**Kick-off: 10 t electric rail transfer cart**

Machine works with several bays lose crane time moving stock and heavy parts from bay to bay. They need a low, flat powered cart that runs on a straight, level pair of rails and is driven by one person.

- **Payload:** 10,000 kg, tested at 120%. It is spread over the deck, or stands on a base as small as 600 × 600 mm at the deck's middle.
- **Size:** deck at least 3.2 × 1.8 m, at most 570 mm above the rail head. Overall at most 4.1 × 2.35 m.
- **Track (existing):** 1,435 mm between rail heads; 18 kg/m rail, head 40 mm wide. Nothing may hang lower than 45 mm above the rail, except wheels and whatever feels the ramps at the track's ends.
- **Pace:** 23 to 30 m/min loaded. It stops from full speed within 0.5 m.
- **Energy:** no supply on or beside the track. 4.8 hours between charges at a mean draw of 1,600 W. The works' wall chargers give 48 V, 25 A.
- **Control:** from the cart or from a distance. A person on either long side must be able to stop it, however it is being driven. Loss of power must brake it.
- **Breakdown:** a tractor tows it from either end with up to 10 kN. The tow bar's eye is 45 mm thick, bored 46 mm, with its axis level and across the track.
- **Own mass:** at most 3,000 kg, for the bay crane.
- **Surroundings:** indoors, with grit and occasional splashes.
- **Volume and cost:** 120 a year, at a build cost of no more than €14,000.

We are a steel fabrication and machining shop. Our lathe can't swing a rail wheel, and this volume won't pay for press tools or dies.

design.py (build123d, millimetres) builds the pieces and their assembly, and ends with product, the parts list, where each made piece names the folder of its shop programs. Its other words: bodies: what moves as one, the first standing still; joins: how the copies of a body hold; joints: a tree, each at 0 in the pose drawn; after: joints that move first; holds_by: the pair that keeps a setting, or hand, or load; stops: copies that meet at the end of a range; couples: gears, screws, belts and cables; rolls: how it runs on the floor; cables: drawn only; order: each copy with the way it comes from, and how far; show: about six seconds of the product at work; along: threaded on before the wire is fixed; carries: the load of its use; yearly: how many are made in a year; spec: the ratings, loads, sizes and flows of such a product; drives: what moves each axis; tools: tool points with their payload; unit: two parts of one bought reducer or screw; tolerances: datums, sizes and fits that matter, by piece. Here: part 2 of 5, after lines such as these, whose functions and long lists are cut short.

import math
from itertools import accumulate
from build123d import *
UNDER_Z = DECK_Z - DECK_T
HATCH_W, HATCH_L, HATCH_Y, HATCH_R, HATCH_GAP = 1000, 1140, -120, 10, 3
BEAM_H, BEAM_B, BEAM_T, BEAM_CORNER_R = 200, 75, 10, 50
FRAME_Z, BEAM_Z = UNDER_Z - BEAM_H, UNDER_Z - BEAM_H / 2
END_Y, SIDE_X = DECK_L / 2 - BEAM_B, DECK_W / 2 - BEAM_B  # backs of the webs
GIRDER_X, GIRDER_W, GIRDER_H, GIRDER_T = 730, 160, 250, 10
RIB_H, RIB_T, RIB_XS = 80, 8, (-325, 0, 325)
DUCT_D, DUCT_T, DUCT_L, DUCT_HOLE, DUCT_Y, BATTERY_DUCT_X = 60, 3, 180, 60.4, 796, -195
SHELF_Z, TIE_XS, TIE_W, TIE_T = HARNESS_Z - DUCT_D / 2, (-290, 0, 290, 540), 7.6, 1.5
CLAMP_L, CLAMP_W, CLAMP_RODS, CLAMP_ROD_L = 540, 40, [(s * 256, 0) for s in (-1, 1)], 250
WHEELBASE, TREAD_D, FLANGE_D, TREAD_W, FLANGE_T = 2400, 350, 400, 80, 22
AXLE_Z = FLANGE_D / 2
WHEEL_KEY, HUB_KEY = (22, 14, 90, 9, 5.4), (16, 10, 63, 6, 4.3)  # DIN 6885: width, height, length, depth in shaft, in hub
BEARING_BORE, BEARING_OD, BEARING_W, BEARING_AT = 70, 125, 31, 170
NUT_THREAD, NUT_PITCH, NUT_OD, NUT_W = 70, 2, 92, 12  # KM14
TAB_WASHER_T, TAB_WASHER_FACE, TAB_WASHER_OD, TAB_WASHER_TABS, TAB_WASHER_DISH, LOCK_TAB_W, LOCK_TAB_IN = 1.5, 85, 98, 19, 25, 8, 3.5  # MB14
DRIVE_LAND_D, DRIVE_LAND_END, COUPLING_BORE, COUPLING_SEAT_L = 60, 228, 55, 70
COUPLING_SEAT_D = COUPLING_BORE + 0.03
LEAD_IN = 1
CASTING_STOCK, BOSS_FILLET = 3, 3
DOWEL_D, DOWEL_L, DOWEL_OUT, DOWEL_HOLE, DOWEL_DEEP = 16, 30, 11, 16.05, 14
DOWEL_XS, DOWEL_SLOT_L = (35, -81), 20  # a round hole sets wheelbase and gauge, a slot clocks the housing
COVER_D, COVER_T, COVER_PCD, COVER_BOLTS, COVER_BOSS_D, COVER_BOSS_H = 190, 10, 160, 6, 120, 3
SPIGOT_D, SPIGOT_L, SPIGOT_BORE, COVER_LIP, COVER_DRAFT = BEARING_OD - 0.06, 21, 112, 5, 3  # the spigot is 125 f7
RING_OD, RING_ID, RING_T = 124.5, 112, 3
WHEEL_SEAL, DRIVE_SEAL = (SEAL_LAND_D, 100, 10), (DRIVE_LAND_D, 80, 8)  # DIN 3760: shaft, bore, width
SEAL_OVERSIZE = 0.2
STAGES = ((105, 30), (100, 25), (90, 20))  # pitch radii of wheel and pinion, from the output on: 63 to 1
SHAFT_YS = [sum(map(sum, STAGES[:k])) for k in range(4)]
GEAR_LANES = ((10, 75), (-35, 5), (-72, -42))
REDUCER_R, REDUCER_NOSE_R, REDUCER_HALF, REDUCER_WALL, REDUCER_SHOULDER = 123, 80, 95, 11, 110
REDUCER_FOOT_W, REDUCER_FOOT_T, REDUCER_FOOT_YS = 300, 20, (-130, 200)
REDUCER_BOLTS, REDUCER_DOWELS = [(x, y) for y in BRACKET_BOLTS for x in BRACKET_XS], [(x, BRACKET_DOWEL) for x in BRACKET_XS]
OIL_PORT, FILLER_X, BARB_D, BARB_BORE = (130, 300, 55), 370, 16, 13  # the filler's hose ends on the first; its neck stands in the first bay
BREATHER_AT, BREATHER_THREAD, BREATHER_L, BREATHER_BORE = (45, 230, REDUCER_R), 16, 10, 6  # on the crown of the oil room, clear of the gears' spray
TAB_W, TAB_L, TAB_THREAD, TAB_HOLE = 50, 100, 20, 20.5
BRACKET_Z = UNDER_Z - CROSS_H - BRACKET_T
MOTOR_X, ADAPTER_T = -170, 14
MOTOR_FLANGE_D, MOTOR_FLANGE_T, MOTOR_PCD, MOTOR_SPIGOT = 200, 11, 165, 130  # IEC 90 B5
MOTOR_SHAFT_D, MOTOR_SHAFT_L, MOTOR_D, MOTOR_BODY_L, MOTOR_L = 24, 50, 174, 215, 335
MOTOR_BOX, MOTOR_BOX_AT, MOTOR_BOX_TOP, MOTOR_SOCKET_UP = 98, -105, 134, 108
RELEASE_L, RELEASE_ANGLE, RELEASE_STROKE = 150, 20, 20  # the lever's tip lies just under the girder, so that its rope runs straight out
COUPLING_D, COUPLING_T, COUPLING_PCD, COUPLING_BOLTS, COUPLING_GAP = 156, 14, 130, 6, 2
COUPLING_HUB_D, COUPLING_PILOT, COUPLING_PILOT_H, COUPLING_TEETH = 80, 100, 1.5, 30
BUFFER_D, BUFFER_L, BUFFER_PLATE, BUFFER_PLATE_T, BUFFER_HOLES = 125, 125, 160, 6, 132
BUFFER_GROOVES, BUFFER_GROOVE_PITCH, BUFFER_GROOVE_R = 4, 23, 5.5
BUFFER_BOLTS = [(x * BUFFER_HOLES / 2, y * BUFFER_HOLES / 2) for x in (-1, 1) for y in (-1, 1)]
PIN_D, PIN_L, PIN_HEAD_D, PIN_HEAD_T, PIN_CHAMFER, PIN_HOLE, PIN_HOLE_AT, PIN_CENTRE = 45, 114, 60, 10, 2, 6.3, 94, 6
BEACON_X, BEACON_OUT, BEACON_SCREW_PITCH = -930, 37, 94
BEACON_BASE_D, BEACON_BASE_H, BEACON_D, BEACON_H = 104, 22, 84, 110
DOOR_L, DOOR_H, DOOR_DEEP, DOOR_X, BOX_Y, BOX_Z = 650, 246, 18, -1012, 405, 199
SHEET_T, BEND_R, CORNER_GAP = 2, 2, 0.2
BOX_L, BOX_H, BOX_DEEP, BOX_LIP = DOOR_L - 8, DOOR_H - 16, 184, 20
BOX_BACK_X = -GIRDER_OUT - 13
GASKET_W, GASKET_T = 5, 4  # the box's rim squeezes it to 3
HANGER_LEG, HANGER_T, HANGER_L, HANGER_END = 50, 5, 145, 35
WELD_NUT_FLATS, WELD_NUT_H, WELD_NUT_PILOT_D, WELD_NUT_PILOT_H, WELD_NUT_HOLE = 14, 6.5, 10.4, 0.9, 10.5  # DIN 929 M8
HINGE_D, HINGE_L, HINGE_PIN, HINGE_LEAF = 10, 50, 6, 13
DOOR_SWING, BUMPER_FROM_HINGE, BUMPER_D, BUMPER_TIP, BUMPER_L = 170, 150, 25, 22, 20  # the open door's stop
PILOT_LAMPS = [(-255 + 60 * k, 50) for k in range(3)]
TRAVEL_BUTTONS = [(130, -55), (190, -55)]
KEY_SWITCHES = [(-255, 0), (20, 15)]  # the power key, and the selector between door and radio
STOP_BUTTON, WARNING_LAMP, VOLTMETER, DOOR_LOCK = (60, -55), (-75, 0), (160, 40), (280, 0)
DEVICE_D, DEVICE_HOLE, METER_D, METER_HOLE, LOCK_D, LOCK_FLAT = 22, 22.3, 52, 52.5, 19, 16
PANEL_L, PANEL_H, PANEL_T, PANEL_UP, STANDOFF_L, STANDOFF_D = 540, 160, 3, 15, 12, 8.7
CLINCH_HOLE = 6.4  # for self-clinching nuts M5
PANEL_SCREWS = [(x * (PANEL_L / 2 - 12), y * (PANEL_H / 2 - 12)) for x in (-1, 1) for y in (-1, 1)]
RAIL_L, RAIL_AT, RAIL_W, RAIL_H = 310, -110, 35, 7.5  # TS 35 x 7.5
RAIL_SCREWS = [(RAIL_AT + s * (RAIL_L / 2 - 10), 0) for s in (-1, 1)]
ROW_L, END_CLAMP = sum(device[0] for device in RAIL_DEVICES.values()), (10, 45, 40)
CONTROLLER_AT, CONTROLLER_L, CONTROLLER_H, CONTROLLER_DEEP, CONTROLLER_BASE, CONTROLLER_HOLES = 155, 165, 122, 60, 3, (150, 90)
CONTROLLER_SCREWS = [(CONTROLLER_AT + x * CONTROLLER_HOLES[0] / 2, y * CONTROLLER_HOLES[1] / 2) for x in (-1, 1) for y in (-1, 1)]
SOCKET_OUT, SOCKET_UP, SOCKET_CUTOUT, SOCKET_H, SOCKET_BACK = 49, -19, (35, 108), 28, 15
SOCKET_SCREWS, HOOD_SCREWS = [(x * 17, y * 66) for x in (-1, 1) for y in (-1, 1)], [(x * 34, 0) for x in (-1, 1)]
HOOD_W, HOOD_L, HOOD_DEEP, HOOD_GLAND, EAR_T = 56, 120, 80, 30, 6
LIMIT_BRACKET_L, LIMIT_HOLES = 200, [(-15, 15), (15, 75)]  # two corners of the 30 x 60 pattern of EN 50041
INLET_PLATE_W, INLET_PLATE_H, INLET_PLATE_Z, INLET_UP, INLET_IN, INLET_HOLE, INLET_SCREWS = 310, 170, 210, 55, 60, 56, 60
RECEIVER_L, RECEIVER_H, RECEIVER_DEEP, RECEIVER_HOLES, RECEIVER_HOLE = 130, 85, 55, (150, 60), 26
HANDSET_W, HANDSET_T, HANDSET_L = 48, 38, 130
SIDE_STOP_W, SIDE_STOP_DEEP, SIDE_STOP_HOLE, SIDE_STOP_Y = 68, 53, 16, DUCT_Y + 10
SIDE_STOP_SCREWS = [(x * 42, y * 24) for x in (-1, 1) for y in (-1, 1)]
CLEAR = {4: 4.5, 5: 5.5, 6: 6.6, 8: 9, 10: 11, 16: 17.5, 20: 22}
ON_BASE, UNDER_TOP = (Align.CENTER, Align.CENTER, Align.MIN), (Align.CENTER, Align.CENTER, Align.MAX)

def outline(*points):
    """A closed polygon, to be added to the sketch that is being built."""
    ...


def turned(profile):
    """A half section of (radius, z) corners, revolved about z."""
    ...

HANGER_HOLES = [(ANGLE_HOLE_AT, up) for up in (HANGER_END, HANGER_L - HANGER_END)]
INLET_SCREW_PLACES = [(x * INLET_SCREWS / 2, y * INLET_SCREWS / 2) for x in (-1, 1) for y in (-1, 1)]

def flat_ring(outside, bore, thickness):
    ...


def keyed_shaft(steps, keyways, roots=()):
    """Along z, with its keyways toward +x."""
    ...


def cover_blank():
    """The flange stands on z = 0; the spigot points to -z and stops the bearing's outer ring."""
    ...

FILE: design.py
def cover_hollow():
    """The end cover's hollow, which stays as cast."""
    floor, deep = SPIGOT_BORE / 2 - 1, SPIGOT_L + CASTING_STOCK
    with BuildPart() as hollow:
        Cone(floor + deep * math.tan(math.radians(COVER_DRAFT)), floor, deep, align=UNDER_TOP)
        fillet(hollow.edges().group_by(Axis.Z)[-1], 4)
    return hollow.part


def make_end_cover():
    with BuildPart() as cover:
        add(cover_blank())
        with Locations((0, 0, COVER_T)):
            Cone(COVER_BOSS_D / 2, COVER_BOSS_D / 2 - COVER_BOSS_H, COVER_BOSS_H, align=ON_BASE)
        add(cover_hollow(), mode=Mode.SUBTRACT)
    return cover.part


SEAL_SEAT_FROM = -8  # the room behind it clears the lock nut


def seal_cover(seal):
    shaft, bore, _ = seal
    with BuildPart() as cover:
        add(cover_blank())
        add(turned([(0, -SPIGOT_L), (SPIGOT_BORE / 2, -SPIGOT_L), (SPIGOT_BORE / 2, SEAL_SEAT_FROM), (bore / 2 + LEAD_IN, SEAL_SEAT_FROM),
                    (bore / 2, SEAL_SEAT_FROM + LEAD_IN), (bore / 2, COVER_T - COVER_LIP), (0, COVER_T - COVER_LIP)]), mode=Mode.SUBTRACT)
        Hole(shaft / 2 + 1)
    return cover.part


def make_seal_cover():
    return seal_cover(WHEEL_SEAL)


def make_drive_cover():
    return seal_cover(DRIVE_SEAL)


def make_locating_ring():
    """Two of them fix the outer bearing of each wheel; the inner bearing floats."""
    return flat_ring(RING_OD, RING_ID, RING_T)


# ---------------------------------------------------------------- control box

def folded_tray(length, height, deep, lip=0):
    """Sheet folded up toward +z from a floor on z = 0. The short walls stand between the long ones and may end in a lip."""
    # The corner seams and reliefs are welded shut and dressed; the weld metal isn't drawn
    outer = BEND_R + SHEET_T
    with BuildPart() as tray:
        with BuildSketch(Plane.YZ):
            RectangleRounded(height, 2 * deep, outer, align=(Align.CENTER, Align.MIN))
            with Locations((0, SHEET_T)):
                RectangleRounded(height - 2 * SHEET_T, 2 * deep, BEND_R, align=(Align.CENTER, Align.MIN), mode=Mode.SUBTRACT)
            split(bisect_by=Plane.XZ.offset(-deep), keep=Keep.TOP)
        extrude(amount=length / 2, both=True)
        with GridLocations(length, 0, 2, 1):  # corner reliefs
            Box(2 * outer, height, outer, align=ON_BASE, mode=Mode.SUBTRACT)
        with BuildSketch(Plane.XZ):
            tall = deep if lip else 2 * deep
            RectangleRounded(length, tall, outer, align=(Align.CENTER, Align.MIN))
            with Locations((0, SHEET_T)):
                RectangleRounded(length - 2 * SHEET_T, tall - 2 * SHEET_T, BEND_R, align=(Align.CENTER, Align.MIN), mode=Mode.SUBTRACT)
            with Locations((0, deep - SHEET_T if lip else deep)):
                Rectangle(length - 2 * lip, 2 * deep, align=(Align.CENTER, Align.MIN), mode=Mode.SUBTRACT)
        extrude(amount=height / 2 - outer, both=True)
        with Locations(*[(s * (length - SHEET_T) / 2, 0, outer) for s in (-1, 1)]):
            Box(SHEET_T, height - 2 * (SHEET_T + CORNER_GAP), deep - outer * (2 if lip else 1), align=ON_BASE)
    return tray.part


BOX_STANDOFFS = [(x, y + PANEL_UP) for x, y in PANEL_SCREWS]
BOX_HANGER_HOLES = [(FRAME_Z - HANGER_L + up - BOX_Z, BOX_BACK_X + SIDE_X + out) for out, up in HANGER_HOLES]


def socket_cutouts():
    with BuildSketch() as holes:
        RectangleRounded(*SOCKET_CUTOUT, 2)
        with Locations(*SOCKET_SCREWS):
            Circle(CLINCH_HOLE / 2)
    return holes.sketch


def make_box():
    """Its back lies on z = 0, y is up."""
    with BuildPart() as box:
        add(folded_tray(BOX_L, BOX_H, BOX_DEEP, BOX_LIP))
        with BuildSketch():
            with Locations(*BOX_STANDOFFS):
                Circle(STANDOFF_D / 2)
        extrude(amount=SHEET_T, mode=Mode.SUBTRACT)
        with BuildSketch(Plane.YZ.offset(-BOX_L / 2)):
            with Locations((SOCKET_UP, SOCKET_OUT)):
                add(socket_cutouts(), rotation=90)
        extrude(amount=SHEET_T, mode=Mode.SUBTRACT)
        with BuildSketch(Plane.YZ):
            with Locations(*BOX_HANGER_HOLES):
                Circle(WELD_NUT_HOLE / 2)
        extrude(amount=BOX_L, both=True, mode=Mode.SUBTRACT)
    return box.part


def door_cutouts():
    """The holes as seen from inside the door."""
    with BuildSketch() as holes:
        with Locations(*[(-x, y) for x, y in (*PILOT_LAMPS, *TRAVEL_BUTTONS, *KEY_SWITCHES, STOP_BUTTON, WARNING_LAMP)]):
            Circle(DEVICE_HOLE / 2)
        with Locations((-VOLTMETER[0], VOLTMETER[1])):
            Circle(METER_HOLE / 2)
        with Locations((-DOOR_LOCK[0], DOOR_LOCK[1])):
            add(lock_section(0.2))
    return holes.sketch


def lock_section(play):
    """Round with two flats, which keep the lock from turning."""
    with BuildSketch() as section:
        Circle((LOCK_D + play) / 2)
        Rectangle(2 * LOCK_D, LOCK_FLAT + play, mode=Mode.INTERSECT)
    return section.sketch


def make_door():
    """Its outer face lies on z = 0; the rim points to +z and laps over the box."""
    with BuildPart() as door:
        add(folded_tray(DOOR_L, DOOR_H, DOOR_DEEP))
        extrude(door_cutouts(), amount=SHEET_T, mode=Mode.SUBTRACT)
    return door.part


def make_door_gasket():
    """A narrow frame of soft foam, on the edges of the box's long walls and the lips of its short ones, so that a hand can shut the door."""
    length, height = BOX_L - BOX_LIP + GASKET_W, BOX_H - SHEET_T + GASKET_W
    with BuildPart() as gasket:
        with BuildSketch():
            RectangleRounded(length, height, GASKET_W + 1)
            RectangleRounded(length - 2 * GASKET_W, height - 2 * GASKET_W, 1, mode=Mode.SUBTRACT)
        extrude(amount=GASKET_T)
    return gasket.part


def make_panel_plate():
    with BuildPart() as plate:
        with BuildSketch():
            RectangleRounded(PANEL_L, PANEL_H, 5)
            with Locations(*PANEL_SCREWS):
                Circle(CLEAR[6] / 2, mode=Mode.SUBTRACT)
            with Locations(*RAIL_SCREWS, *CONTROLLER_SCREWS):
                Circle(CLINCH_HOLE / 2, mode=Mode.SUBTRACT)
        extrude(amount=PANEL_T)
    return plate.part


# ---------------------------------------------------------------- standard parts

HEXAGONS = {6: (10, 4, 5.2), 8: (13, 5.3, 6.8), 10: (16, 6.4, 8.4), 16: (24, 10, 14.8), 20: (30, 12.5, 18)}  # across flats, head, nut
PAN_HEADS = {4: (8, 3.1), 5: (9.5, 3.7), 6: (12, 4.6)}


def hexagon(flats, height):
    corner, cut = flats / math.sqrt(3) + 0.01, 0.06 * flats
    with BuildPart() as prism:
        with BuildSketch():
            RegularPolygon(flats / 2, 6, major_radius=False)
        extrude(amount=height)
        add(turned([(0, 0), (corner, 0), (corner, height - cut), (flats / 2 - 0.01, height), (0, height)]), mode=Mode.INTERSECT)
    return prism.part


def make_bolt(d, length):
    with BuildPart() as bolt:
        add(hexagon(*HEXAGONS[d][:2]))
        Cylinder(d / 2, length, align=UNDER_TOP)
        chamfer(bolt.edges().group_by(Axis.Z)[0], 0.6)
    return bolt.part


def make_nut(d, insert=0):
    flats, _, height = HEXAGONS[d]
    with BuildPart() as nut:
        add(hexagon(flats, height))
        if insert:
            Cylinder(flats / 2 - 0.5, height + insert, align=ON_BASE)
        Hole(d / 2)
    return nut.part


def make_weld_nut():
    """It seats on z = 0, and its pilot centres it in the wall's hole."""
    with BuildPart() as nut:
        add(hexagon(WELD_NUT_FLATS, WELD_NUT_H - WELD_NUT_PILOT_H))
        Cylinder(WELD_NUT_PILOT_D / 2, WELD_NUT_PILOT_H, align=UNDER_TOP)
        Hole(8 / 2)
    return nut.part


def make_pan_screw(d, length):
    head, height = PAN_HEADS[d]
    with BuildPart() as screw:
        Cylinder(head / 2, height, align=ON_BASE)
        chamfer(screw.edges().group_by(Axis.Z)[-1], 0.4 * height)
        Cylinder(d / 2, length, align=UNDER_TOP)
        with Locations((0, 0, height)), PolarLocations(0, 2, angular_range=180):
            Box(d, d / 5, height, mode=Mode.SUBTRACT)
    return screw.part


def make_hatch_screw():
    with BuildPart() as screw:
        add(turned([(0, 0), (11.2, 0), (5, -6.2), (5, -24), (4, -25), (0, -25)]))
        with BuildSketch():
            RegularPolygon(3, 6, major_radius=False)
        extrude(amount=-3.6, mode=Mode.SUBTRACT)
    return screw.part


def make_cap_screw(d, length):
    with BuildPart() as screw:
        Cylinder(0.8 * d, d, align=ON_BASE)
        chamfer(screw.edges().group_by(Axis.Z)[-1], 0.1 * d)
        Cylinder(d / 2, length, align=UNDER_TOP)
        chamfer(screw.edges().group_by(Axis.Z)[0], 0.6)
        with BuildSketch(Plane.XY.offset(d)):
            RegularPolygon(0.4 * d, 6, major_radius=False)
        extrude(amount=-0.55 * d, mode=Mode.SUBTRACT)
    return screw.part


def make_set_screw(d, length):
    with BuildPart() as screw:
        Cylinder(d / 2, length, align=UNDER_TOP)
        chamfer(screw.edges().group_by(Axis.Z)[0], 0.6)
        with BuildSketch():
            RegularPolygon(d / 4, 6, major_radius=False)
        extrude(amount=-3.9, mode=Mode.SUBTRACT)
    return screw.part


def make_clamp_rod():
    with BuildPart() as rod:
        Cylinder(8 / 2, CLAMP_ROD_L, align=UNDER_TOP)
    return rod.part


def make_dowel():
    with BuildPart() as dowel:
        Cylinder(DOWEL_D / 2, DOWEL_L, align=ON_BASE)
        chamfer(dowel.edges().filter_by(GeomType.CIRCLE), DOWEL_D / 10)
    return dowel.part


SPRING_WASHERS = {16: (27.4, 16.2, 3.5), 20: (33.6, 20.2, 4)}  # DIN 127 B, pressed flat


def make_spring_washer(d):
    return flat_ring(*SPRING_WASHERS[d])


def make_key(size):
    width, height, length = size[:3]
    with BuildPart() as key:
        with BuildSketch():
            SlotOverall(length, width)
        extrude(amount=height)
        chamfer(key.edges().group_by(Axis.Z)[0] + key.edges().group_by(Axis.Z)[-1], 0.5)
    return key.part


RACE_R = 56  # the outer ring's spherical raceway


def make_bearing_outer_ring():
    with BuildPart() as ring:
        Cylinder(BEARING_OD / 2, BEARING_W)
        chamfer(ring.edges().filter_by(GeomType.CIRCLE), 1.5)
        Sphere(RACE_R, mode=Mode.SUBTRACT)
        Torus(BEARING_OD / 2 + 1.5, 3, mode=Mode.SUBTRACT)  # grease groove
    return ring.part


def make_bearing_inner_ring():
    # With its two rows of rollers, each drawn as a band
    with BuildPart() as ring:
        with BuildSketch(Plane.XZ):
            with Locations((RACE_R / 2, -7.5), (RACE_R / 2, 7.5)):
                Rectangle(RACE_R, 12)
            Circle(RACE_R - 0.04, mode=Mode.INTERSECT)
            Rectangle(42, BEARING_W, align=(Align.MIN, Align.CENTER))
        revolve(axis=Axis.Z)
        Hole(BEARING_BORE / 2)
        chamfer([e for e in ring.edges().filter_by(GeomType.CIRCLE) if round(2 * e.radius) == BEARING_BORE], 1.5)
    return ring.part


def make_lock_nut():
    with BuildPart() as nut:
        add(turned([(NUT_THREAD / 2, 0), (NUT_OD / 2 - 4, 0), (NUT_OD / 2, 2.5), (NUT_OD / 2, NUT_W), (NUT_THREAD / 2, NUT_W)]))
        with PolarLocations(NUT_OD / 2, 4):
            Box(7, 8, 2 * NUT_W, mode=Mode.SUBTRACT)
    return nut.part


def make_tab_washer():
    """Its inner tab lies in the shaft's slot, and the outer one at +x is bent up into a slot of the nut; the others centre it on the nut's cone."""
    t, bore, face, tip = TAB_WASHER_T, NUT_THREAD / 2, TAB_WASHER_FACE / 2, TAB_WASHER_OD / 2
    rise, width, from_corner = (tip - face) * math.tan(math.radians(TAB_WASHER_DISH)), LOCK_TAB_W - 0.2, (Align.MIN, Align.CENTER, Align.MIN)
    with BuildPart() as tab:
        with BuildSketch(Plane.XZ):
            add(outline((face - 1, 0), (face, 0), (tip, rise), (tip, rise + t), (face, t), (face - 1, t)))
        extrude(amount=width / 2, both=True)
    with BuildPart() as washer:
        add(flat_ring(TAB_WASHER_FACE, NUT_THREAD, t))
        with PolarLocations(0, TAB_WASHER_TABS - 1, 360 / TAB_WASHER_TABS, 360 - 360 / TAB_WASHER_TABS):
            add(tab.part)
        with Locations((face - 1, 0)):
            Box(1 + t, width, t, align=from_corner)
        with Locations((face, 0)):
            Box(t, width, t + tip - face, align=from_corner)
        with Locations((bore - LOCK_TAB_IN, 0)):
            Box(LOCK_TAB_IN + 1, LOCK_TAB_W, t, align=from_corner)
            Box(t, LOCK_TAB_W, 4 * t, align=from_corner)
    return washer.part


def make_seal(size):
    """The air side lies on z = 0; the lip is drawn as it sits on the shaft."""
    shaft, bore, width = size
    r, room = shaft / 2, (bore + SEAL_OVERSIZE - shaft) / 2
    ring = [(0.93, 0), (1, 0.1), (1, 0.9), (0.93, 1), (0.76, 1), (0.72, 0.95), (0.72, 0.28)]
    lip = [(0.3, 0.28), (0.25, 0.42), (0.36, 0.6), (0.36, 0.88), (0.23, 0.95), (0, 0.72), (0.2, 0.28), (0.22, 0)]
    return turned([(r + a * room, b * width) for a, b in ring] + [(r + a * width, b * width) for a, b in lip])


def make_grease_nipple():
    """DIN 71412 C; its head points to +x."""
    head = turned([(0, 0), (3, 0), (3, 5.5), (2.45, 6.9), (2.45, 8.3), (3.25, 9.3), (3.25, 10.4), (1.6, 13), (0, 13)])
    with BuildPart() as nipple:
        add(hexagon(11, 14), rotation=(0, 0, 30))
        Cylinder(10 / 2, 5.5, align=UNDER_TOP)
        with Locations(Location((0, 0, 9), (0, 90, 0))):
            add(head)
        with Locations((0, 0, 9)):
            Cylinder(1.25, 15, align=UNDER_TOP, mode=Mode.SUBTRACT)
    return nipple.part


def make_split_pin():
    """The eye stands on z = 0; the legs are bent apart behind the clevis pin."""
    wire = PIN_HOLE - 0.4
    with BuildPart() as pin:
        Cylinder(wire / 2, PIN_D + 2, align=UNDER_TOP)
        Cylinder(wire / 2, 2, align=ON_BASE)
        with Locations((0, 0, 5.5)):
            Torus(4.3, wire / 3.5, rotation=(90, 0, 0))
        with Locations((0, 0, -PIN_D - 0.05)):
            Box(64, wire * 0.7, wire / 2.5, align=UNDER_TOP)
    return pin.part


# ---------------------------------------------------------------- drive units

# Each cross shaft floats between two flexible halves, and carries two rigid ones. A flange's face lies on z = 0.
HUB_TOOTH, HUB_TEETH_R = 4.2, 45.5


def coupling_hub():
    with BuildPart() as hub:
        with BuildSketch(Plane.XY.offset(COUPLING_GAP)):
            Circle(COUPLING_HUB_D / 2)
            Circle(COUPLING_BORE / 2, mode=Mode.SUBTRACT)
            Rectangle(COUPLING_BORE / 2 + HUB_KEY[4], HUB_KEY[0], align=(Align.MIN, Align.CENTER), mode=Mode.SUBTRACT)
        extrude(amount=COUPLING_SEAT_L)
    return hub.part


def make_coupling_hub():
    # Its crowned involute teeth, on which the sleeve rocks by half a degree, are drawn straight
    with BuildPart() as hub:
        add(coupling_hub())
        with BuildSketch(Plane.XY.offset(26)):
            with PolarLocations(HUB_TEETH_R, COUPLING_TEETH):
                Rectangle(7, HUB_TOOTH, align=(Align.MAX, Align.CENTER))
        extrude(amount=14)
    return hub.part


def make_coupling_sleeve():
    """It slides back on its hub to let the cross shaft in."""
    pilot, floor, seal = COUPLING_PILOT / 2 + 0.02, COUPLING_PILOT_H + 0.5, COUPLING_HUB_D / 2 + 0.4
    with BuildPart() as sleeve:
        add(turned([(42, floor), (pilot, floor), (pilot, 0.5), (pilot + 0.5, 0), (COUPLING_D / 2, 0), (COUPLING_D / 2, COUPLING_T), (52, COUPLING_T),
                    (52, 52), (48, 56), (seal, 56), (seal, 51), (42, 51)]))
        with BuildSketch():
            with PolarLocations(HUB_TEETH_R + 0.05, COUPLING_TEETH):
                Rectangle(5, HUB_TOOTH + 0.1, align=(Align.MAX, Align.CENTER))
        extrude(amount=46, mode=Mode.SUBTRACT)
        with PolarLocations(COUPLING_PCD / 2, COUPLING_BOLTS):
            Hole(10 / 2)  # M10
    return sleeve.part


def make_rigid_half():
    """Its pilot centres the sleeve."""
    pilot, h = COUPLING_PILOT / 2, COUPLING_PILOT_H
    with BuildPart() as half:
        add(coupling_hub())
        add(turned([(38, COUPLING_GAP), (44, COUPLING_GAP), (44, -h), (pilot - 0.5, -h), (pilot, 0.5 - h), (pilot, 0), (COUPLING_D / 2, 0),
                    (COUPLING_D / 2, COUPLING_T), (38, COUPLING_T)]))
        with PolarLocations(COUPLING_PCD / 2, COUPLING_BOLTS):
            Hole(CLEAR[10] / 2)
    return half.part


JOURNALS = (64, 44, 38, 44)  # of the reducer's four shafts, from the output on


def reducer_outline(inset):
    """Side view of the case: x from the output toward the motor, y up."""
    big, small, far = REDUCER_R - inset, REDUCER_NOSE_R - inset, SHAFT_YS[3] - SHAFT_YS[2]
    lean = math.asin((big - small) / far)
    with BuildSketch() as side:
        with Locations((SHAFT_YS[2] / 2, 0)):
            SlotCenterToCenter(SHAFT_YS[2], 2 * big)
        with Locations((SHAFT_YS[3], 0)):
            Circle(small)
        add(outline(*[(x + r * math.sin(lean), s * r * math.cos(lean)) for x, r, s in
                      ((SHAFT_YS[2], big, -1), (SHAFT_YS[3], small, -1), (SHAFT_YS[3], small, 1), (SHAFT_YS[2], big, 1))]))
    return side.sketch


def make_reducer_case():
    """The output shaft lies along x through the origin; the feet are on top."""
    foot = BRACKET_Z - AXLE_Z
    with BuildPart() as case:
        with BuildSketch(Plane.YZ):
            add(reducer_outline(0))
        extrude(amount=REDUCER_HALF, both=True)
        fillet(case.faces().filter_by(Axis.X).edges(), 8)
        with Locations((0, sum(REDUCER_FOOT_YS) / 2, foot)):
            Box(REDUCER_FOOT_W, REDUCER_FOOT_YS[1] - REDUCER_FOOT_YS[0], REDUCER_FOOT_T, align=UNDER_TOP)
            Box(2 * REDUCER_HALF - 20, REDUCER_FOOT_YS[1] - REDUCER_FOOT_YS[0] - 90, 80, align=UNDER_TOP)
        with Locations((0, (SHAFT_YS[3] + REDUCER_NOSE_R - REDUCER_R) / 2, 0)):  # the flange where the case is split
            Box(2 * REDUCER_HALF + 10, SHAFT_YS[3] + REDUCER_NOSE_R + REDUCER_R + 30, 24)
        with BuildSketch(Plane.YZ):  # bearing bosses
            for y, d in zip(SHAFT_YS, JOURNALS):
                with Locations((y, 0)):
                    Circle(d / 2 + 28)
        extrude(amount=REDUCER_SHOULDER - 4, both=True)
        with Locations(Plane.YZ.offset(MOTOR_X)), Locations((SHAFT_YS[3], 0)):  # motor adapter
            Cylinder(MOTOR_FLANGE_D / 2, ADAPTER_T, align=ON_BASE)
            Cylinder(60, -MOTOR_X - REDUCER_HALF + 2, align=ON_BASE)
            Cylinder(MOTOR_SPIGOT / 2 + 0.02, 5, align=ON_BASE, mode=Mode.SUBTRACT)
            Cylinder(JOURNALS[3] / 2 + 0.05, -MOTOR_X, align=ON_BASE, mode=Mode.SUBTRACT)
            with PolarLocations(MOTOR_PCD / 2, 4, 45):
                Cylinder(CLEAR[10] / 2, ADAPTER_T, align=ON_BASE, mode=Mode.SUBTRACT)
        with Locations(Location(OIL_PORT, (0, 90, 0))):  # nipple for the filler's hose
            Cylinder(BARB_D / 2, OIL_PORT[0] - REDUCER_HALF, align=UNDER_TOP)
            Cylinder(BARB_BORE / 2, OIL_PORT[0] - REDUCER_HALF + REDUCER_WALL + 1, align=UNDER_TOP, mode=Mode.SUBTRACT)
        with Locations(BREATHER_AT):
            Cylinder(BREATHER_THREAD / 2, REDUCER_WALL + 1, align=UNDER_TOP, mode=Mode.SUBTRACT)  # M16 x 1.5
        with Locations(Location((REDUCER_HALF - 2, SHAFT_YS[1], 25 - REDUCER_R), (0, 90, 0))):  # drain plug
            add(hexagon(24, 12))
        with Locations(Location((0, -REDUCER_R + 12, -45), (90, 0, 0))):  # oil sight glass, seen from under the end beam
            add(hexagon(24, 16))
        with BuildSketch(Plane.YZ):  # oil room
            add(reducer_outline(REDUCER_WALL))
        extrude(amount=REDUCER_HALF - REDUCER_WALL, both=True, mode=Mode.SUBTRACT)
        for k, (y, d) in enumerate(zip(SHAFT_YS, JOURNALS)):
            with Locations((0, y, 0)):
                Cylinder(d / 2 + 0.05, 2 * (REDUCER_HALF + 4.1 if k else REDUCER_SHOULDER), rotation=(0, 90, 0), mode=Mode.SUBTRACT)
        with Locations(*[(x, y, foot) for x, y in REDUCER_BOLTS]):
            Cylinder(CLEAR[16] / 2, REDUCER_FOOT_T, align=UNDER_TOP, mode=Mode.SUBTRACT)
        with BuildSketch(Plane.XY.offset(foot)):  # a round hole places the reducer, a slot clocks it and takes up the dowels' pitch; their floors keep the dowels in
            with Locations(REDUCER_DOWELS[0]):
                Circle(DOWEL_HOLE / 2)
            with Locations(REDUCER_DOWELS[1]):
                SlotOverall(DOWEL_SLOT_L, DOWEL_HOLE)
        extrude(amount=-DOWEL_DEEP, mode=Mode.SUBTRACT)
    return case.part


BREATHER_VENT_UP = 12


def make_breather():
    """It seats on z = 0. The air that the oil drives out leaves by cross holes under its hood; its filter isn't drawn"""
    with BuildPart() as breather:
        add(hexagon(22, 7))
        Cylinder(BREATHER_THREAD / 2, BREATHER_L, align=UNDER_TOP)
        add(turned([(0, 7), (6, 7), (6, 18), (10, 18), (10, 10), (12, 10), (12, 19), (10, 21), (0, 21)]))
        with Locations((0, 0, 17)):
            Cylinder(BREATHER_BORE / 2, 17 + BREATHER_L, align=UNDER_TOP, mode=Mode.SUBTRACT)
        with Locations((0, 0, BREATHER_VENT_UP)):
            Cylinder(2.5, 14, rotation=(0, 90, 0), mode=Mode.SUBTRACT)
    return breather.part


def gear_blank(radius, lane):
    # A wheel or pinion at its pitch circle, without its teeth
    with BuildPart() as gear:
        with Locations((0, 0, lane[0])):
            Cylinder(radius - 0.1, lane[1] - lane[0], align=ON_BASE)
    return gear.part


def make_reducer_output():
    end = REDUCER_SHOULDER + COUPLING_SEAT_L
    with BuildPart() as shaft:
        add(keyed_shaft([(COUPLING_SEAT_D, -end, -REDUCER_SHOULDER), (JOURNALS[0], -REDUCER_SHOULDER, REDUCER_SHOULDER), (COUPLING_SEAT_D, REDUCER_SHOULDER, end)],
                        [(HUB_KEY, COUPLING_BORE, s * (end - COUPLING_SEAT_L / 2)) for s in (-1, 1)]))
        add(gear_blank(STAGES[0][0], GEAR_LANES[0]))
    return shaft.part


def make_reducer_layshaft(k):
    with BuildPart() as shaft:
        Cylinder(JOURNALS[k] / 2, 2 * (REDUCER_HALF + 4))
        add(gear_blank(STAGES[k - 1][1], GEAR_LANES[k - 1]))
        add(gear_blank(STAGES[k][0], GEAR_LANES[k]))
    return shaft.part


def make_reducer_input():
    """A pinion shaft with a keyed socket for the motor."""
    mouth, r, far = MOTOR_X + 5, JOURNALS[3] / 2, REDUCER_HALF - REDUCER_WALL - 0.1
    pinion = STAGES[2][1] - 0.1
    with BuildPart() as shaft:
        add(turned([(0, mouth), (r, mouth), (r, -far), (r + 4, -far), (r + 4, 6 - far), (pinion, 6 - far), (pinion, GEAR_LANES[2][1]), (15, GEAR_LANES[2][1]), (15, far), (r, far),
                    (r, REDUCER_HALF + 4), (0, REDUCER_HALF + 4)]))
        with Locations((0, 0, mouth)):
            Cylinder(MOTOR_SHAFT_D / 2, MOTOR_SHAFT_L - 5, align=ON_BASE, mode=Mode.SUBTRACT)
            Box(MOTOR_SHAFT_D / 2 + 3.3, 8, MOTOR_SHAFT_L - 5, align=(Align.MIN, Align.CENTER, Align.MIN), mode=Mode.SUBTRACT)
    return shaft.part


# Round plugs: thread, its length, diameter, length and the cable's bore
POWER_PLUG, SIGNAL_PLUG, PLUG_INSERT = (30, 15, 36, 60, 17.5), (12, 8, 15, 42, 6.5), 4
MOTOR_SOCKET = Location((0, MOTOR_SOCKET_UP, MOTOR_BOX_AT - MOTOR_BOX / 2 - POWER_PLUG[1] - 5), (180, 0, 0))


def make_round_plug(size):
    """Its union nut screws onto a socket whose face lies on z = 0; the keyed insert isn't drawn"""
    thread_d, grip, d, length, bore = size
    end = length - grip
    return turned([(0, 0), (thread_d / 2, 0), (thread_d / 2, -grip), (d / 2, -grip), (d / 2, 0.6 * end), (bore / 2 + 1.5, end), (bore / 2, end), (bore / 2, PLUG_INSERT), (0, PLUG_INSERT)])

def make_motor_housing():
    """The flange's face lies on z = 0 and the terminal box faces +y, with its socket toward -z."""
    fins_from = -48
    with BuildPart() as housing:
        with BuildSketch(Plane.XY.offset(fins_from)):
            Circle(MOTOR_D / 2 - 10)
            with PolarLocations(MOTOR_D / 2 - 9, 24):
                Rectangle(18, 4)
        extrude(amount=-MOTOR_BODY_L - fins_from)
        Cylinder(MOTOR_SPIGOT / 2 + 2, -fins_from, align=UNDER_TOP)
        Cylinder(MOTOR_FLANGE_D / 2, MOTOR_FLANGE_T, align=UNDER_TOP)
        Cylinder(MOTOR_SPIGOT / 2, 3.5, align=ON_BASE)
        with PolarLocations(MOTOR_PCD / 2, 4, 45):
            Cylinder(6, MOTOR_FLANGE_T, align=UNDER_TOP, mode=Mode.SUBTRACT)
        with Locations((0, MOTOR_BOX_TOP, MOTOR_BOX_AT)):
            Box(MOTOR_BOX, 70, MOTOR_BOX, align=(Align.CENTER, Align.MAX, Align.CENTER))
            Box(MOTOR_BOX + 4, 8, MOTOR_BOX + 4, align=(Align.CENTER, Align.MAX, Align.CENTER))
        with Locations(MOTOR_SOCKET):
            Cylinder(POWER_PLUG[0] / 2, POWER_PLUG[1] + 5, align=UNDER_TOP)
        with Locations((0, 0, fins_from - 12)):  # the stator's bore
            Cylinder(45.3, 135, align=UNDER_TOP, mode=Mode.SUBTRACT)
        Hole(MOTOR_SHAFT_D / 2 + 0.05)
    return housing.part


RELEASE_AT = Plane((0, 0, -MOTOR_BODY_L - 30), x_dir=(0, 0, 1), z_dir=(-math.sin(math.radians(RELEASE_ANGLE)), math.cos(math.radians(RELEASE_ANGLE)), 0)).location
BRAKE_R = 64


def make_motor_brake():
    """Coil body and armature of the spring brake, on the rear shield."""
    with BuildPart() as brake:
        with Locations((0, 0, -MOTOR_BODY_L)):
            Cylinder(BRAKE_R, 48, align=UNDER_TOP)
            Cylinder(51, 9.1, align=UNDER_TOP, mode=Mode.SUBTRACT)
        with Locations(RELEASE_AT), GridLocations(0, 2 * BRAKE_R, 1, 2):  # for the lever's pivots
            Cylinder(4.05, 18, rotation=(90, 0, 0), mode=Mode.SUBTRACT)
        Hole(17.5)
    return brake.part


def make_motor_lever():
    """The yoke that frees the brake for towing turns about y; the brake's springs draw it back."""
    with BuildPart() as lever:
        with BuildSketch(Plane.YZ):
            Circle(BRAKE_R + 8)
            Circle(BRAKE_R + 3, mode=Mode.SUBTRACT)
            with Locations((0, -7)):
                Rectangle(4 * BRAKE_R, 2 * BRAKE_R, align=(Align.CENTER, Align.MIN), mode=Mode.INTERSECT)
        extrude(amount=6, both=True)
        with GridLocations(0, 2 * BRAKE_R - 2, 1, 2):
            Cylinder(4, 14, rotation=(90, 0, 0))
        with Locations((0, 0, BRAKE_R + 5)):
            Cylinder(4, RELEASE_L - BRAKE_R - 5, align=ON_BASE)
        with Locations((0, 0, RELEASE_L)):  # eye for the rope's nipple
            Cylinder(8, 10, rotation=(0, 90, 0))
            Cylinder(1.75, 10, rotation=(0, 90, 0), mode=Mode.SUBTRACT)
    return lever.part


RELEASE_STEM = 42


def make_release_sleeve():
    """Its collar stands on z = 0; a quarter turn locks the handle in it when it is pulled."""
    tail = -RELEASE_STEM - 8
    return turned([(5.05, 8), (13, 8), (13, 0), (TAB_THREAD / 2, 0), (TAB_THREAD / 2, -22), (7, -22), (7, tail), (2, tail), (2, tail + 6), (5.05, tail + 6)])


def make_release_handle():
    with BuildPart() as handle:
        add(turned([(0, -RELEASE_STEM), (5, -RELEASE_STEM), (5, 8), (7, 8), (7, 48), (0, 48)]))
        with Locations((0, 0, 48)):
            Cylinder(9, 90, rotation=(0, 90, 0))
    return handle.part


FILLER_BARB, FILLER_NECK, FILLER_H = 40, 34, 80


def make_filler_neck():
    """Its shoulder stands on z = 0, and the hose goes on below."""
    return turned([(BARB_BORE / 2, -FILLER_BARB), (BARB_D / 2, -FILLER_BARB), (BARB_D / 2, -18), (TAB_THREAD / 2, -18), (TAB_THREAD / 2, 0), (FILLER_NECK / 2, 0),
                   (FILLER_NECK / 2, FILLER_H), (FILLER_NECK / 2 - 3, FILLER_H), (FILLER_NECK / 2 - 3, 14), (BARB_BORE / 2, 4)])


def make_filler_cap():
    """With a breather; it seats on z = 0."""
    return turned([(0.75, 0), (FILLER_NECK / 2, 0), (FILLER_NECK / 2, -12), (FILLER_NECK / 2 + 3, -12), (FILLER_NECK / 2 + 3, 4), (FILLER_NECK / 2, 6), (0.75, 6)])


def make_motor_cowl():
    with BuildPart() as cowl:
        with Locations((0, 0, -MOTOR_L)):
            Cylinder(MOTOR_D / 2, MOTOR_L - MOTOR_BODY_L, align=ON_BASE)
        fillet(cowl.edges().group_by(Axis.Z)[0], 9)
        with Locations((0, 0, 3 - MOTOR_L)):
            Cylinder(MOTOR_D / 2 - 4, MOTOR_L, align=ON_BASE, mode=Mode.SUBTRACT)
        with BuildSketch(Plane.XY.offset(-MOTOR_L)):  # air grille
            with PolarLocations(45, 16):
                SlotOverall(44, 7)
        extrude(amount=3, mode=Mode.SUBTRACT)
        with Locations(RELEASE_AT):  # slot for the release lever
            Box(64, 10, RELEASE_L, align=ON_BASE, mode=Mode.SUBTRACT)
    return cowl.part


def make_motor_rotor():
    """Shaft with its key, cage, brake disc and fan."""
    with BuildPart() as rotor:
        with Locations((0, 0, MOTOR_SHAFT_L)):
            Cylinder(MOTOR_SHAFT_D / 2, MOTOR_SHAFT_L + MOTOR_L - 18, align=UNDER_TOP)
        chamfer(rotor.edges().group_by(Axis.Z)[-1], LEAD_IN)
        with Locations((MOTOR_SHAFT_D / 2, 0, MOTOR_SHAFT_L / 2 + 2)):
            Box(6, 8, 40)
        with Locations((0, 0, -65)):
            Cylinder(45, 125, align=UNDER_TOP)
        with Locations((0, 0, -MOTOR_BODY_L - 0.05)):
            Cylinder(50, 9, align=UNDER_TOP)
        with Locations((0, 0, 35 - MOTOR_L)):
            Cylinder(18, 28)
            with PolarLocations(40, 7):
                Box(50, 3, 28)
    return rotor.part


# ---------------------------------------------------------------- buffers and beacons

def make_buffer_plate():
    with BuildPart() as plate:
        with BuildSketch():
            RectangleRounded(BUFFER_PLATE, BUFFER_PLATE, 4)
            with Locations(*BUFFER_BOLTS):
                Circle(CLEAR[10] / 2, mode=Mode.SUBTRACT)
        extrude(amount=BUFFER_PLATE_T)
    return plate.part


def make_buffer():
    with BuildPart() as buffer:
        with BuildSketch(Plane.XZ) as section:
            Rectangle(BUFFER_D / 2, BUFFER_L, align=(Align.MIN, Align.MIN))
            fillet(section.vertices().group_by(Axis.X)[-1].sort_by(Axis.Y)[-1], 6)
            with Locations(*[(BUFFER_D / 2, BUFFER_GROOVE_PITCH * (k + 1)) for k in range(BUFFER_GROOVES)]):
                Circle(BUFFER_GROOVE_R, mode=Mode.SUBTRACT)
            crests = [v for v in section.vertices() if abs(v.X - BUFFER_D / 2) < 0.01 and 1 < v.Y < BUFFER_L - 10]
            fillet(crests, 3)
        revolve(axis=Axis.Z)
    return buffer.part


BEACON_SOCKET = Location((0, BEACON_BASE_D / 2 + 12, BEACON_BASE_H / 2), (-90, 0, 0))


def make_beacon_base():
    """It seats on z = 0; its socket points to +y."""
    with BuildPart() as base:
        Cylinder(BEACON_BASE_D / 2, BEACON_BASE_H, align=ON_BASE)
        with GridLocations(BEACON_SCREW_PITCH, 0, 2, 1):
            Hole(CLEAR[4] / 2)
        with Locations(BEACON_SOCKET):
            Cylinder(SIGNAL_PLUG[0] / 2, 16, align=UNDER_TOP)
    return base.part


def lamp_lens(diameter, height):
    with BuildPart() as lens:
        Cone(diameter / 2, diameter / 2 - 3, height, align=ON_BASE)
        fillet(lens.edges().group_by(Axis.Z)[-1], diameter / 6)
    return lens.part


def make_beacon_lens():
    return lamp_lens(BEACON_D, BEACON_H - BEACON_BASE_H)


# ---------------------------------------------------------------- devices on the door: its outer face is z = 0

def make_bezel(diameter=29.5, height=11, pocket=22.8):
    with BuildPart() as bezel:
        Cylinder(diameter / 2, height, align=ON_BASE)
        chamfer(bezel.edges().group_by(Axis.Z)[-1], min(2, height / 3))
        Cylinder(DEVICE_D / 2, DEVICE_BARREL, align=UNDER_TOP)
        with Locations((0, 0, 1)):
            Cylinder(pocket / 2, height, align=ON_BASE, mode=Mode.SUBTRACT)
    return bezel.part


DEVICE_BARREL, CONTACTS_DEEP, CONTACTS_H, BUTTON_STROKE, WAY_PITCH, SELECTOR_WAYS = 14, 50, 40, 4, 12, 2


def make_cap(diameter, height, stroke=0):
    """A button's cap or a lamp's lens, in the pocket of its bezel."""
    with BuildPart() as cap:
        with Locations((0, 0, 1 + stroke)):
            Cylinder(diameter / 2, height - 1 - stroke, align=ON_BASE)
        fillet(cap.edges().group_by(Axis.Z)[-1], 2)
    return cap.part


def make_stop_head():
    with BuildPart() as head:
        with Locations((0, 0, 20)):
            Cylinder(20, 16, align=ON_BASE)
        fillet(head.edges().group_by(Axis.Z)[-1], 9)
        add(make_cap(22.7, 24, BUTTON_STROKE))
    return head.part


def make_key_switch():
    with BuildPart() as switch:
        add(make_bezel(pocket=20))
        add(make_cap(20, 15))
        with Locations((0, 0, 15)):
            Box(2.3, 8, 12, mode=Mode.SUBTRACT)
    return switch.part


def make_contacts(ways=1):
    """Ring nut and terminal block behind the door; its screw terminals face back, the common below and the ways above."""
    with BuildPart() as block:
        with Locations((0, 0, -SHEET_T)):
            Cylinder(14.5, DEVICE_BARREL, align=UNDER_TOP)
        with Locations((0, 0, -CONTACTS_DEEP)):
            Box(24, CONTACTS_H, CONTACTS_DEEP - DEVICE_BARREL - SHEET_T, align=ON_BASE)
        Cylinder(DEVICE_D / 2, DEVICE_BARREL + 1, align=UNDER_TOP, mode=Mode.SUBTRACT)
        with Locations((0, 6 - CONTACTS_H / 2, -CONTACTS_DEEP), *[(WAY_PITCH * (k - (ways - 1) / 2), CONTACTS_H / 2 - 6, -CONTACTS_DEEP) for k in range(ways)]):
            Cylinder(3.3, 6, mode=Mode.SUBTRACT)  # terminal screws
    return block.part


WARNING_D, WARNING_H = 90, 62


def make_warning_lamp():
    with BuildPart() as lamp:
        add(lamp_lens(WARNING_D, WARNING_H))
        Cylinder(DEVICE_D / 2, DEVICE_BARREL, align=UNDER_TOP)
    return lamp.part


METER_BEZEL_D, METER_DEEP = 70, 42


def make_voltmeter():
    with BuildPart() as meter:
        Cylinder(METER_BEZEL_D / 2, 6, align=ON_BASE)
        chamfer(meter.edges().group_by(Axis.Z)[-1], 1.5)
        Cylinder(METER_D / 2, METER_DEEP, align=UNDER_TOP)
        with Locations((0, 0, 1)):
            Cylinder(METER_BEZEL_D / 2 - 6, 6, align=ON_BASE, mode=Mode.SUBTRACT)
    return meter.part


def make_voltmeter_glass():
    with BuildPart() as glass:
        with Locations((0, 0, 1)):
            Cylinder(METER_BEZEL_D / 2 - 6, 3, align=ON_BASE)
    return glass.part


def make_ring_nut(thread, flats, height):
    with BuildPart() as nut:
        add(hexagon(flats, height))
        Hole(thread / 2)
    return nut.part


LOCK_GRIP = DOOR_X + BOX_DEEP - BOX_BACK_X  # negative: from the door's face to the box's rim
BOLT_AT, BOLT_W, BOLT_T, BOLT_THROW, LOCK_CASE = LOCK_GRIP - SHEET_T - 0.2, 14, 8, 10, (34, 26, 18)


def make_lock_barrel():
    with BuildPart() as barrel:
        extrude(lock_section(0), amount=BOLT_AT + 1)
        Cylinder(11.5, 2.5, align=ON_BASE)
        Box(2.3, 7.8, 12, mode=Mode.SUBTRACT)  # keyway
    return barrel.part


def make_lock_case():
    """It holds the barrel from behind the door and guides the sprung bolt."""
    with BuildPart() as case:
        with Locations((0, 0, -SHEET_T)):
            Box(*LOCK_CASE, align=UNDER_TOP)
        Cylinder(LOCK_D / 2, -BOLT_AT - 1, align=UNDER_TOP, mode=Mode.SUBTRACT)
        with Locations((-BOLT_THROW, 0, BOLT_AT + 0.05)):
            Box(LOCK_CASE[0], BOLT_W + 0.1, BOLT_T + 0.1, align=(Align.MIN, Align.CENTER, Align.MAX), mode=Mode.SUBTRACT)
    return case.part


def make_lock_bolt():
    """It points to +x and bears behind the lip of the box, which pushes it in by its bevel as the door shuts."""
    tip = BOX_L / 2 - BOX_LIP - DOOR_LOCK[0] + BOLT_THROW - 2
    with BuildPart() as bolt:
        with BuildSketch(Plane.XZ):
            add(outline((0, BOLT_AT), (tip, BOLT_AT), (tip - BOLT_T - 1, BOLT_AT - BOLT_T), (0, BOLT_AT - BOLT_T)))
        extrude(amount=BOLT_W / 2, both=True)
    return bolt.part


def make_hinge_knuckle(side, wall):
    """Its leaf points along x to that side, and is welded to the wall that lies on y = wall."""
    with BuildPart() as knuckle:
        with BuildSketch():
            Circle(HINGE_D / 2)
            with Locations((side * HINGE_LEAF / 2, wall)):
                Rectangle(HINGE_LEAF, 3, align=(Align.CENTER, Align.MIN))
            Circle(HINGE_PIN / 2 + 0.05, mode=Mode.SUBTRACT)
        extrude(amount=HINGE_L / 2)
    return knuckle.part


def make_hinge_pin():
    with BuildPart() as pin:
        Cylinder(HINGE_D / 2 - 0.5, 3, align=ON_BASE)
        fillet(pin.edges().group_by(Axis.Z)[-1], 2)
        Cylinder(HINGE_PIN / 2, HINGE_L, align=UNDER_TOP)
    return pin.part


# ---------------------------------------------------------------- inside the box

def make_standoff():
    return flat_ring(STANDOFF_D, 6, STANDOFF_L)


def make_clinch_nut():
    return turned([(2.5, -0.9), (CLINCH_HOLE / 2, -0.9), (CLINCH_HOLE / 2, 0), (4.35, 0), (4.35, 2), (2.5, 2)])


def make_bush(diameter, wall):
    with BuildPart() as bush:
        Cylinder(diameter / 2, 2, align=ON_BASE)
        Cylinder(diameter / 2 - wall + 0.02, 12, align=UNDER_TOP)
        Hole(diameter / 2 - wall - 2.5)
        fillet(bush.edges().group_by(Axis.Z)[-1], 1.5)
    return bush.part


def make_cable_tie():
    """Drawn tight round the shelf and the cables on it."""
    leg, high = HANGER_LEG, 8.6
    inner = outline((0, 0), (leg - 30, -high), (leg, -high), (leg, HANGER_T), (HANGER_T, leg), (0, leg))
    with BuildPart() as tie:
        with BuildSketch():
            add(inner)
            offset(amount=TIE_T)
            add(inner, mode=Mode.SUBTRACT)
        extrude(amount=TIE_W / 2, both=True)
    return tie.part


def make_bumper():
    """Its screw lies in a recess."""
    return turned([(CLEAR[6] / 2, 0), (BUMPER_D / 2, 0), (BUMPER_TIP / 2, BUMPER_L), (6.5, BUMPER_L), (6.5, 4), (CLEAR[6] / 2, 4)])


def insert_section(play):
    """One corner is cut off, so that the plug goes in one way only."""
    with BuildSketch() as section:
        Rectangle(SOCKET_CUTOUT[0] - 1 + play, SOCKET_CUTOUT[1] - 4 + play)
        chamfer(section.vertices().group_by(Axis.Y)[-1].sort_by(Axis.X)[-1], 6)
    return section.sketch


def make_box_socket():
    """Its flange stands on z = 0; the terminals of its insert reach into the box."""
    with BuildPart() as socket:
        with BuildSketch():
            RectangleRounded(HOOD_W - 6, HOOD_L + 26, 5)
            with Locations(*SOCKET_SCREWS):
                Circle(CLEAR[5] / 2, mode=Mode.SUBTRACT)
        extrude(amount=EAR_T)
        with BuildSketch():
            RectangleRounded(HOOD_W - 6, HOOD_L, 5)
            SlotCenterToCenter(2 * HOOD_SCREWS[1][0], 14)
        extrude(amount=SOCKET_H)
        extrude(insert_section(0), amount=-SOCKET_BACK)
        extrude(Pos(0, 0, SOCKET_H) * insert_section(0.4), amount=-15, mode=Mode.SUBTRACT)
        with Locations(*[(x, y, SOCKET_H) for x, y in HOOD_SCREWS]):
            Cylinder(5 / 2, 16, align=UNDER_TOP, mode=Mode.SUBTRACT)  # M5
    return socket.part


HOOD_ENTRY = Location((0, HOOD_L / 2, DUCT_Y - BOX_Y - BOX_L / 2 - SOCKET_H), (-90, 0, 0))


def make_box_plug():
    """The hood seats on z = 0; the harness leaves it toward +y through a gland with one hole for all the cables."""
    with BuildPart() as hood:
        with BuildSketch():
            RectangleRounded(HOOD_W, HOOD_L, 5)
        extrude(amount=HOOD_DEEP)
        fillet(hood.edges().group_by(Axis.Z)[-1], 4)
        with BuildSketch():
            SlotCenterToCenter(2 * HOOD_SCREWS[1][0], 14)
            with Locations(*HOOD_SCREWS):
                Circle(CLEAR[5] / 2, mode=Mode.SUBTRACT)
        extrude(amount=EAR_T)
        extrude(insert_section(0), amount=-14)
        with Locations(HOOD_ENTRY):
            Cylinder(26, HOOD_GLAND, align=ON_BASE)
            Cylinder(21, 2 * HOOD_GLAND, mode=Mode.SUBTRACT)
    return hood.part


def make_rail():
    with BuildPart() as rail:
        with BuildSketch(Plane.YZ):
            Rectangle(27, RAIL_H, align=(Align.CENTER, Align.MIN))
            with Locations((0, RAIL_H)):
                Rectangle(RAIL_W, 1, align=(Align.CENTER, Align.MAX))
            with Locations((0, 1)):
                Rectangle(25, RAIL_H, align=(Align.CENTER, Align.MIN), mode=Mode.SUBTRACT)
        extrude(amount=RAIL_L / 2, both=True)
        with Locations(*[(x - RAIL_AT, y) for x, y in RAIL_SCREWS]):
            Hole(CLEAR[5] / 2)
    return rail.part


TERMINAL_OUT, RAIL_BARB = 36, 0.6  # the wires enter so far from the panel


def pole_xs(device):
    width, _, _, poles = device
    return [(k + 0.5) * width / poles - width / 2 for k in range(poles)]


def rail_room(width):
    with BuildPart() as room:
        Box(width, RAIL_W - 2 * RAIL_BARB, RAIL_H, align=ON_BASE)
        with Locations((0, 0, RAIL_H)):
            Box(width, RAIL_W, 1, align=UNDER_TOP)
    return room.part


def make_end_clamp():
    """It snaps on, and its screw then draws its jaws tight on the rail's edges."""
    width, height, deep = END_CLAMP
    with BuildPart() as clamp:
        with Locations((0, 0, 3)):
            Box(width, height, deep - 3, align=ON_BASE)
        add(rail_room(width), mode=Mode.SUBTRACT)
        with Locations((0, 0, deep)):
            Cylinder(3, 20, mode=Mode.SUBTRACT)
    return clamp.part


def make_rail_device(device):
    """Its clip snaps over the rail's edges; there is a row of screw terminals at top and bottom."""
    width, height, deep, _ = device
    with BuildPart() as case:
        with Locations((0, 0, 3)):
            Box(width, height, max(deep - 20, 42), align=ON_BASE)
            Box(width, height - 32, deep - 3, align=ON_BASE)
        add(rail_room(width), mode=Mode.SUBTRACT)
        with Locations(*[(x, s * (height / 2 - 8), max(deep - 17, 45)) for x in pole_xs(device) for s in (-1, 1)]):
            Cylinder(2.8, 8, mode=Mode.SUBTRACT)
        with Locations((0, 0, deep)):  # lever or indicator
            Box(width * 0.6, 8, 5, align=ON_BASE)
    return case.part


CONTROLLER_POLES, CONTROLLER_OUT = {name: 30 * k - 45 for k, name in enumerate(("plus", "minus", "motor 1", "motor 2"))}, 22


def make_controller():
    """Its base gives its heat to the panel; the power terminals face down, and the signal socket up."""
    with BuildPart() as controller:
        with BuildSketch():
            RectangleRounded(CONTROLLER_L, CONTROLLER_H, 4)
            with GridLocations(*CONTROLLER_HOLES, 2, 2):
                Circle(CLEAR[5] / 2, mode=Mode.SUBTRACT)
        extrude(amount=CONTROLLER_BASE)
        Box(CONTROLLER_HOLES[0] - 16, CONTROLLER_H, CONTROLLER_DEEP, align=ON_BASE)
        with Locations(*[(x, 12 - CONTROLLER_H / 2, CONTROLLER_DEEP) for x in CONTROLLER_POLES.values()]):  # terminal screws
            Cylinder(6, 20, mode=Mode.SUBTRACT)
        with Locations((0, CONTROLLER_H / 2, CONTROLLER_OUT)):
            Box(36, 16, 12, mode=Mode.SUBTRACT)
    return controller.part


# ---------------------------------------------------------------- limit switches, inlet and radio control

LIMIT_W, LIMIT_DEEP, LIMIT_TOP, LIMIT_PIVOT, LIMIT_ARM = 40, 40, 90, -20, 45
LIMIT_SOCKET = Location((0, LIMIT_TOP + 14, LIMIT_DEEP / 2), (-90, 0, 0))


def make_limit_switch():
    """Its back lies on z = 0, y is up from the bracket's lower end."""
    with BuildPart() as switch:
        with BuildSketch():
            RectangleRounded(LIMIT_W, LIMIT_TOP, 4, align=(Align.CENTER, Align.MIN))
            with Locations((0, LIMIT_PIVOT + 4)):
                RectangleRounded(32, 40, 4)
            with Locations(*LIMIT_HOLES):
                Circle(CLEAR[5] / 2, mode=Mode.SUBTRACT)
        extrude(amount=LIMIT_DEEP)
        with Locations(LIMIT_SOCKET):
            Cylinder(SIGNAL_PLUG[0] / 2, 14, align=UNDER_TOP)
        with Locations((0, LIMIT_PIVOT, LIMIT_DEEP)):
            Cylinder(4.05, 20, align=UNDER_TOP, mode=Mode.SUBTRACT)
    return switch.part


def make_limit_lever():
    with BuildPart() as lever:
        with BuildSketch(Plane.XY.offset(LIMIT_DEEP + 0.5)):
            with Locations((0, LIMIT_PIVOT - LIMIT_ARM / 2)):
                SlotCenterToCenter(LIMIT_ARM, 14, rotation=90)
        extrude(amount=6)
        with Locations((0, LIMIT_PIVOT, LIMIT_DEEP + 1)):
            Cylinder(4, 21, align=UNDER_TOP)
        with Locations((0, LIMIT_PIVOT - LIMIT_ARM, LIMIT_DEEP + 6)):
            Cylinder(10, 9, align=ON_BASE)  # roller
    return lever.part


INLET_BACK = 45


def make_inlet():
    """For the plug of the charger, which hangs on the wall; its flange stands on z = 0, and its sprung lid is drawn shut."""
    with BuildPart() as inlet:
        with BuildSketch():
            RectangleRounded(INLET_SCREWS + 15, INLET_SCREWS + 15, 6)
            with Locations(*INLET_SCREW_PLACES):
                Circle(CLEAR[5] / 2, mode=Mode.SUBTRACT)
        extrude(amount=EAR_T)
        add(turned([(0, -INLET_BACK), (12, -INLET_BACK), (12, -32), (INLET_HOLE / 2 - 1, -24), (INLET_HOLE / 2 - 1, 44), (INLET_HOLE / 2 + 2, 44),
                    (INLET_HOLE / 2 + 2, 52), (0, 54)]))
    return inlet.part


RECEIVER_SOCKET = Location((0, 0, -RIB_T - 12), (180, 0, 0))


def make_receiver():
    """Its back lies on z = 0, with the socket in the middle; the aerial hangs clear of the steel."""
    with BuildPart() as receiver:
        with BuildSketch():
            RectangleRounded(RECEIVER_HOLES[0] + 16, RECEIVER_H, 8)
            with GridLocations(*RECEIVER_HOLES, 2, 2):
                Circle(CLEAR[5] / 2, mode=Mode.SUBTRACT)
        extrude(amount=EAR_T)
        with BuildSketch():
            RectangleRounded(RECEIVER_L, RECEIVER_H, 8)
        extrude(amount=RECEIVER_DEEP)
        fillet(receiver.edges().group_by(Axis.Z)[-1], 5)
        with Locations(RECEIVER_SOCKET):
            Cylinder(SIGNAL_PLUG[0] / 2, RIB_T + 12, align=UNDER_TOP)
        with Locations(Location((0, -RECEIVER_H / 2, RECEIVER_DEEP - 18), (90, 0, 0))):
            Cone(6, 4, 85, align=ON_BASE)
    return receiver.part


SIDE_STOP_SOCKET = Location((0, 0, -BEAM_T - 12), (180, 0, 0))


def make_side_stop_case():
    """Its back lies on z = 0, and its socket reaches through the side beam's web."""
    with BuildPart() as case:
        with BuildSketch():
            RectangleRounded(2 * SIDE_STOP_SCREWS[-1][0] + 16, SIDE_STOP_W, 5)
            with Locations(*SIDE_STOP_SCREWS):
                Circle(CLEAR[5] / 2, mode=Mode.SUBTRACT)
        extrude(amount=EAR_T)
        with BuildSketch():
            RectangleRounded(SIDE_STOP_W, SIDE_STOP_W, 5)
        extrude(amount=SIDE_STOP_DEEP)
        fillet(case.edges().group_by(Axis.Z)[-1], 2)
        with Locations((0, 0, SIDE_STOP_DEEP)):
            add(make_bezel())
        with Locations(SIDE_STOP_SOCKET):
            Cylinder(SIGNAL_PLUG[0] / 2, BEAM_T + 12, align=UNDER_TOP)
    return case.part


def make_handset():
    """It stands on z = 0; a stop button over two keys faces +y."""
    with BuildPart() as handset:
        with BuildSketch():
            RectangleRounded(HANDSET_W, HANDSET_T, 8)
        extrude(amount=HANDSET_L)
        fillet(handset.edges().group_by(Axis.Z)[-1], 5)
        for up, radius, high in ((55, 8, 3), (78, 8, 3), (108, 13, 14)):
            with Locations(Location((0, HANDSET_T / 2, up), (-90, 0, 0))):
                Cylinder(radius, high, align=ON_BASE)
    return handset.part


# ---------------------------------------------------------------- where each copy lies

RIGHT, BACK, UP = (1, 0, 0), (0, 1, 0), (0, 0, 1)
LEFT, FRONT, DOWN = (-1, 0, 0), (0, -1, 0), (0, 0, -1)
SIDES, FLIP = (-1, 1), Rot(180, 0, 0)


def at(origin, z=UP, x=None):
    return Plane(origin, x_dir=x, z_dir=z).location


def upright(origin, z):
    """A frame whose z is level and whose y points up."""
    return at(origin, z, Vector(UP).cross(Vector(z)))


def point(frame, x, y, z):
    return (frame * Pos(x, y, z)).position


def spots(frames, points, z=0):
    return [frame * Pos(x, y, z) for frame in frames for x, y in points]


def circle_of(diameter, count, start=0):
    return [(diameter / 2 * math.cos(a), diameter / 2 * math.sin(a)) for a in (math.radians(start + 360 * k / count) for k in range(count))]


def lifted(frames, z):
    return [frame * Pos(0, 0, z) for frame in frames]


def flipped(frames, z=0):
    return [frame * Pos(0, 0, z) * FLIP for frame in frames]


AXLE_Y = -WHEELBASE / 2
CORNERS = [(sx, sy) for sy in SIDES for sx in SIDES]  # the driven wheels first
ENDS = [upright((0, s * END_Y, BEAM_Z), (0, s, 0)) for s in SIDES]
HATCH_AT = Pos(0, HATCH_Y, UNDER_Z)
WHEELS = [at((sx * GIRDER_X, sy * WHEELBASE / 2, AXLE_Z), (sx, 0, 0), UP) for sx, sy in CORNERS]
# Each wheel has an outer and then an inner bearing; z points away from the wheel
BEARINGS = [wheel * turn * Pos(0, 0, BEARING_AT) for wheel in WHEELS for turn in (Location(), FLIP)]
SUPPORTS = [(sx * (GIRDER_X + e * BEARING_AT), sy, sx * e) for sx, sy in CORNERS for e in (1, -1)]  # x, end, side of its girder
HOUSINGS = [upright((x, sy * WHEELBASE / 2, AXLE_Z), (sy, 0, 0)) for x, sy, _ in SUPPORTS]
SEATS = [at((x, sy * WHEELBASE / 2, FRAME_Z), DOWN, (0, sy, 0)) for x, sy, _ in SUPPORTS]
IS_RIGHT = [side == sy for _, sy, side in SUPPORTS]
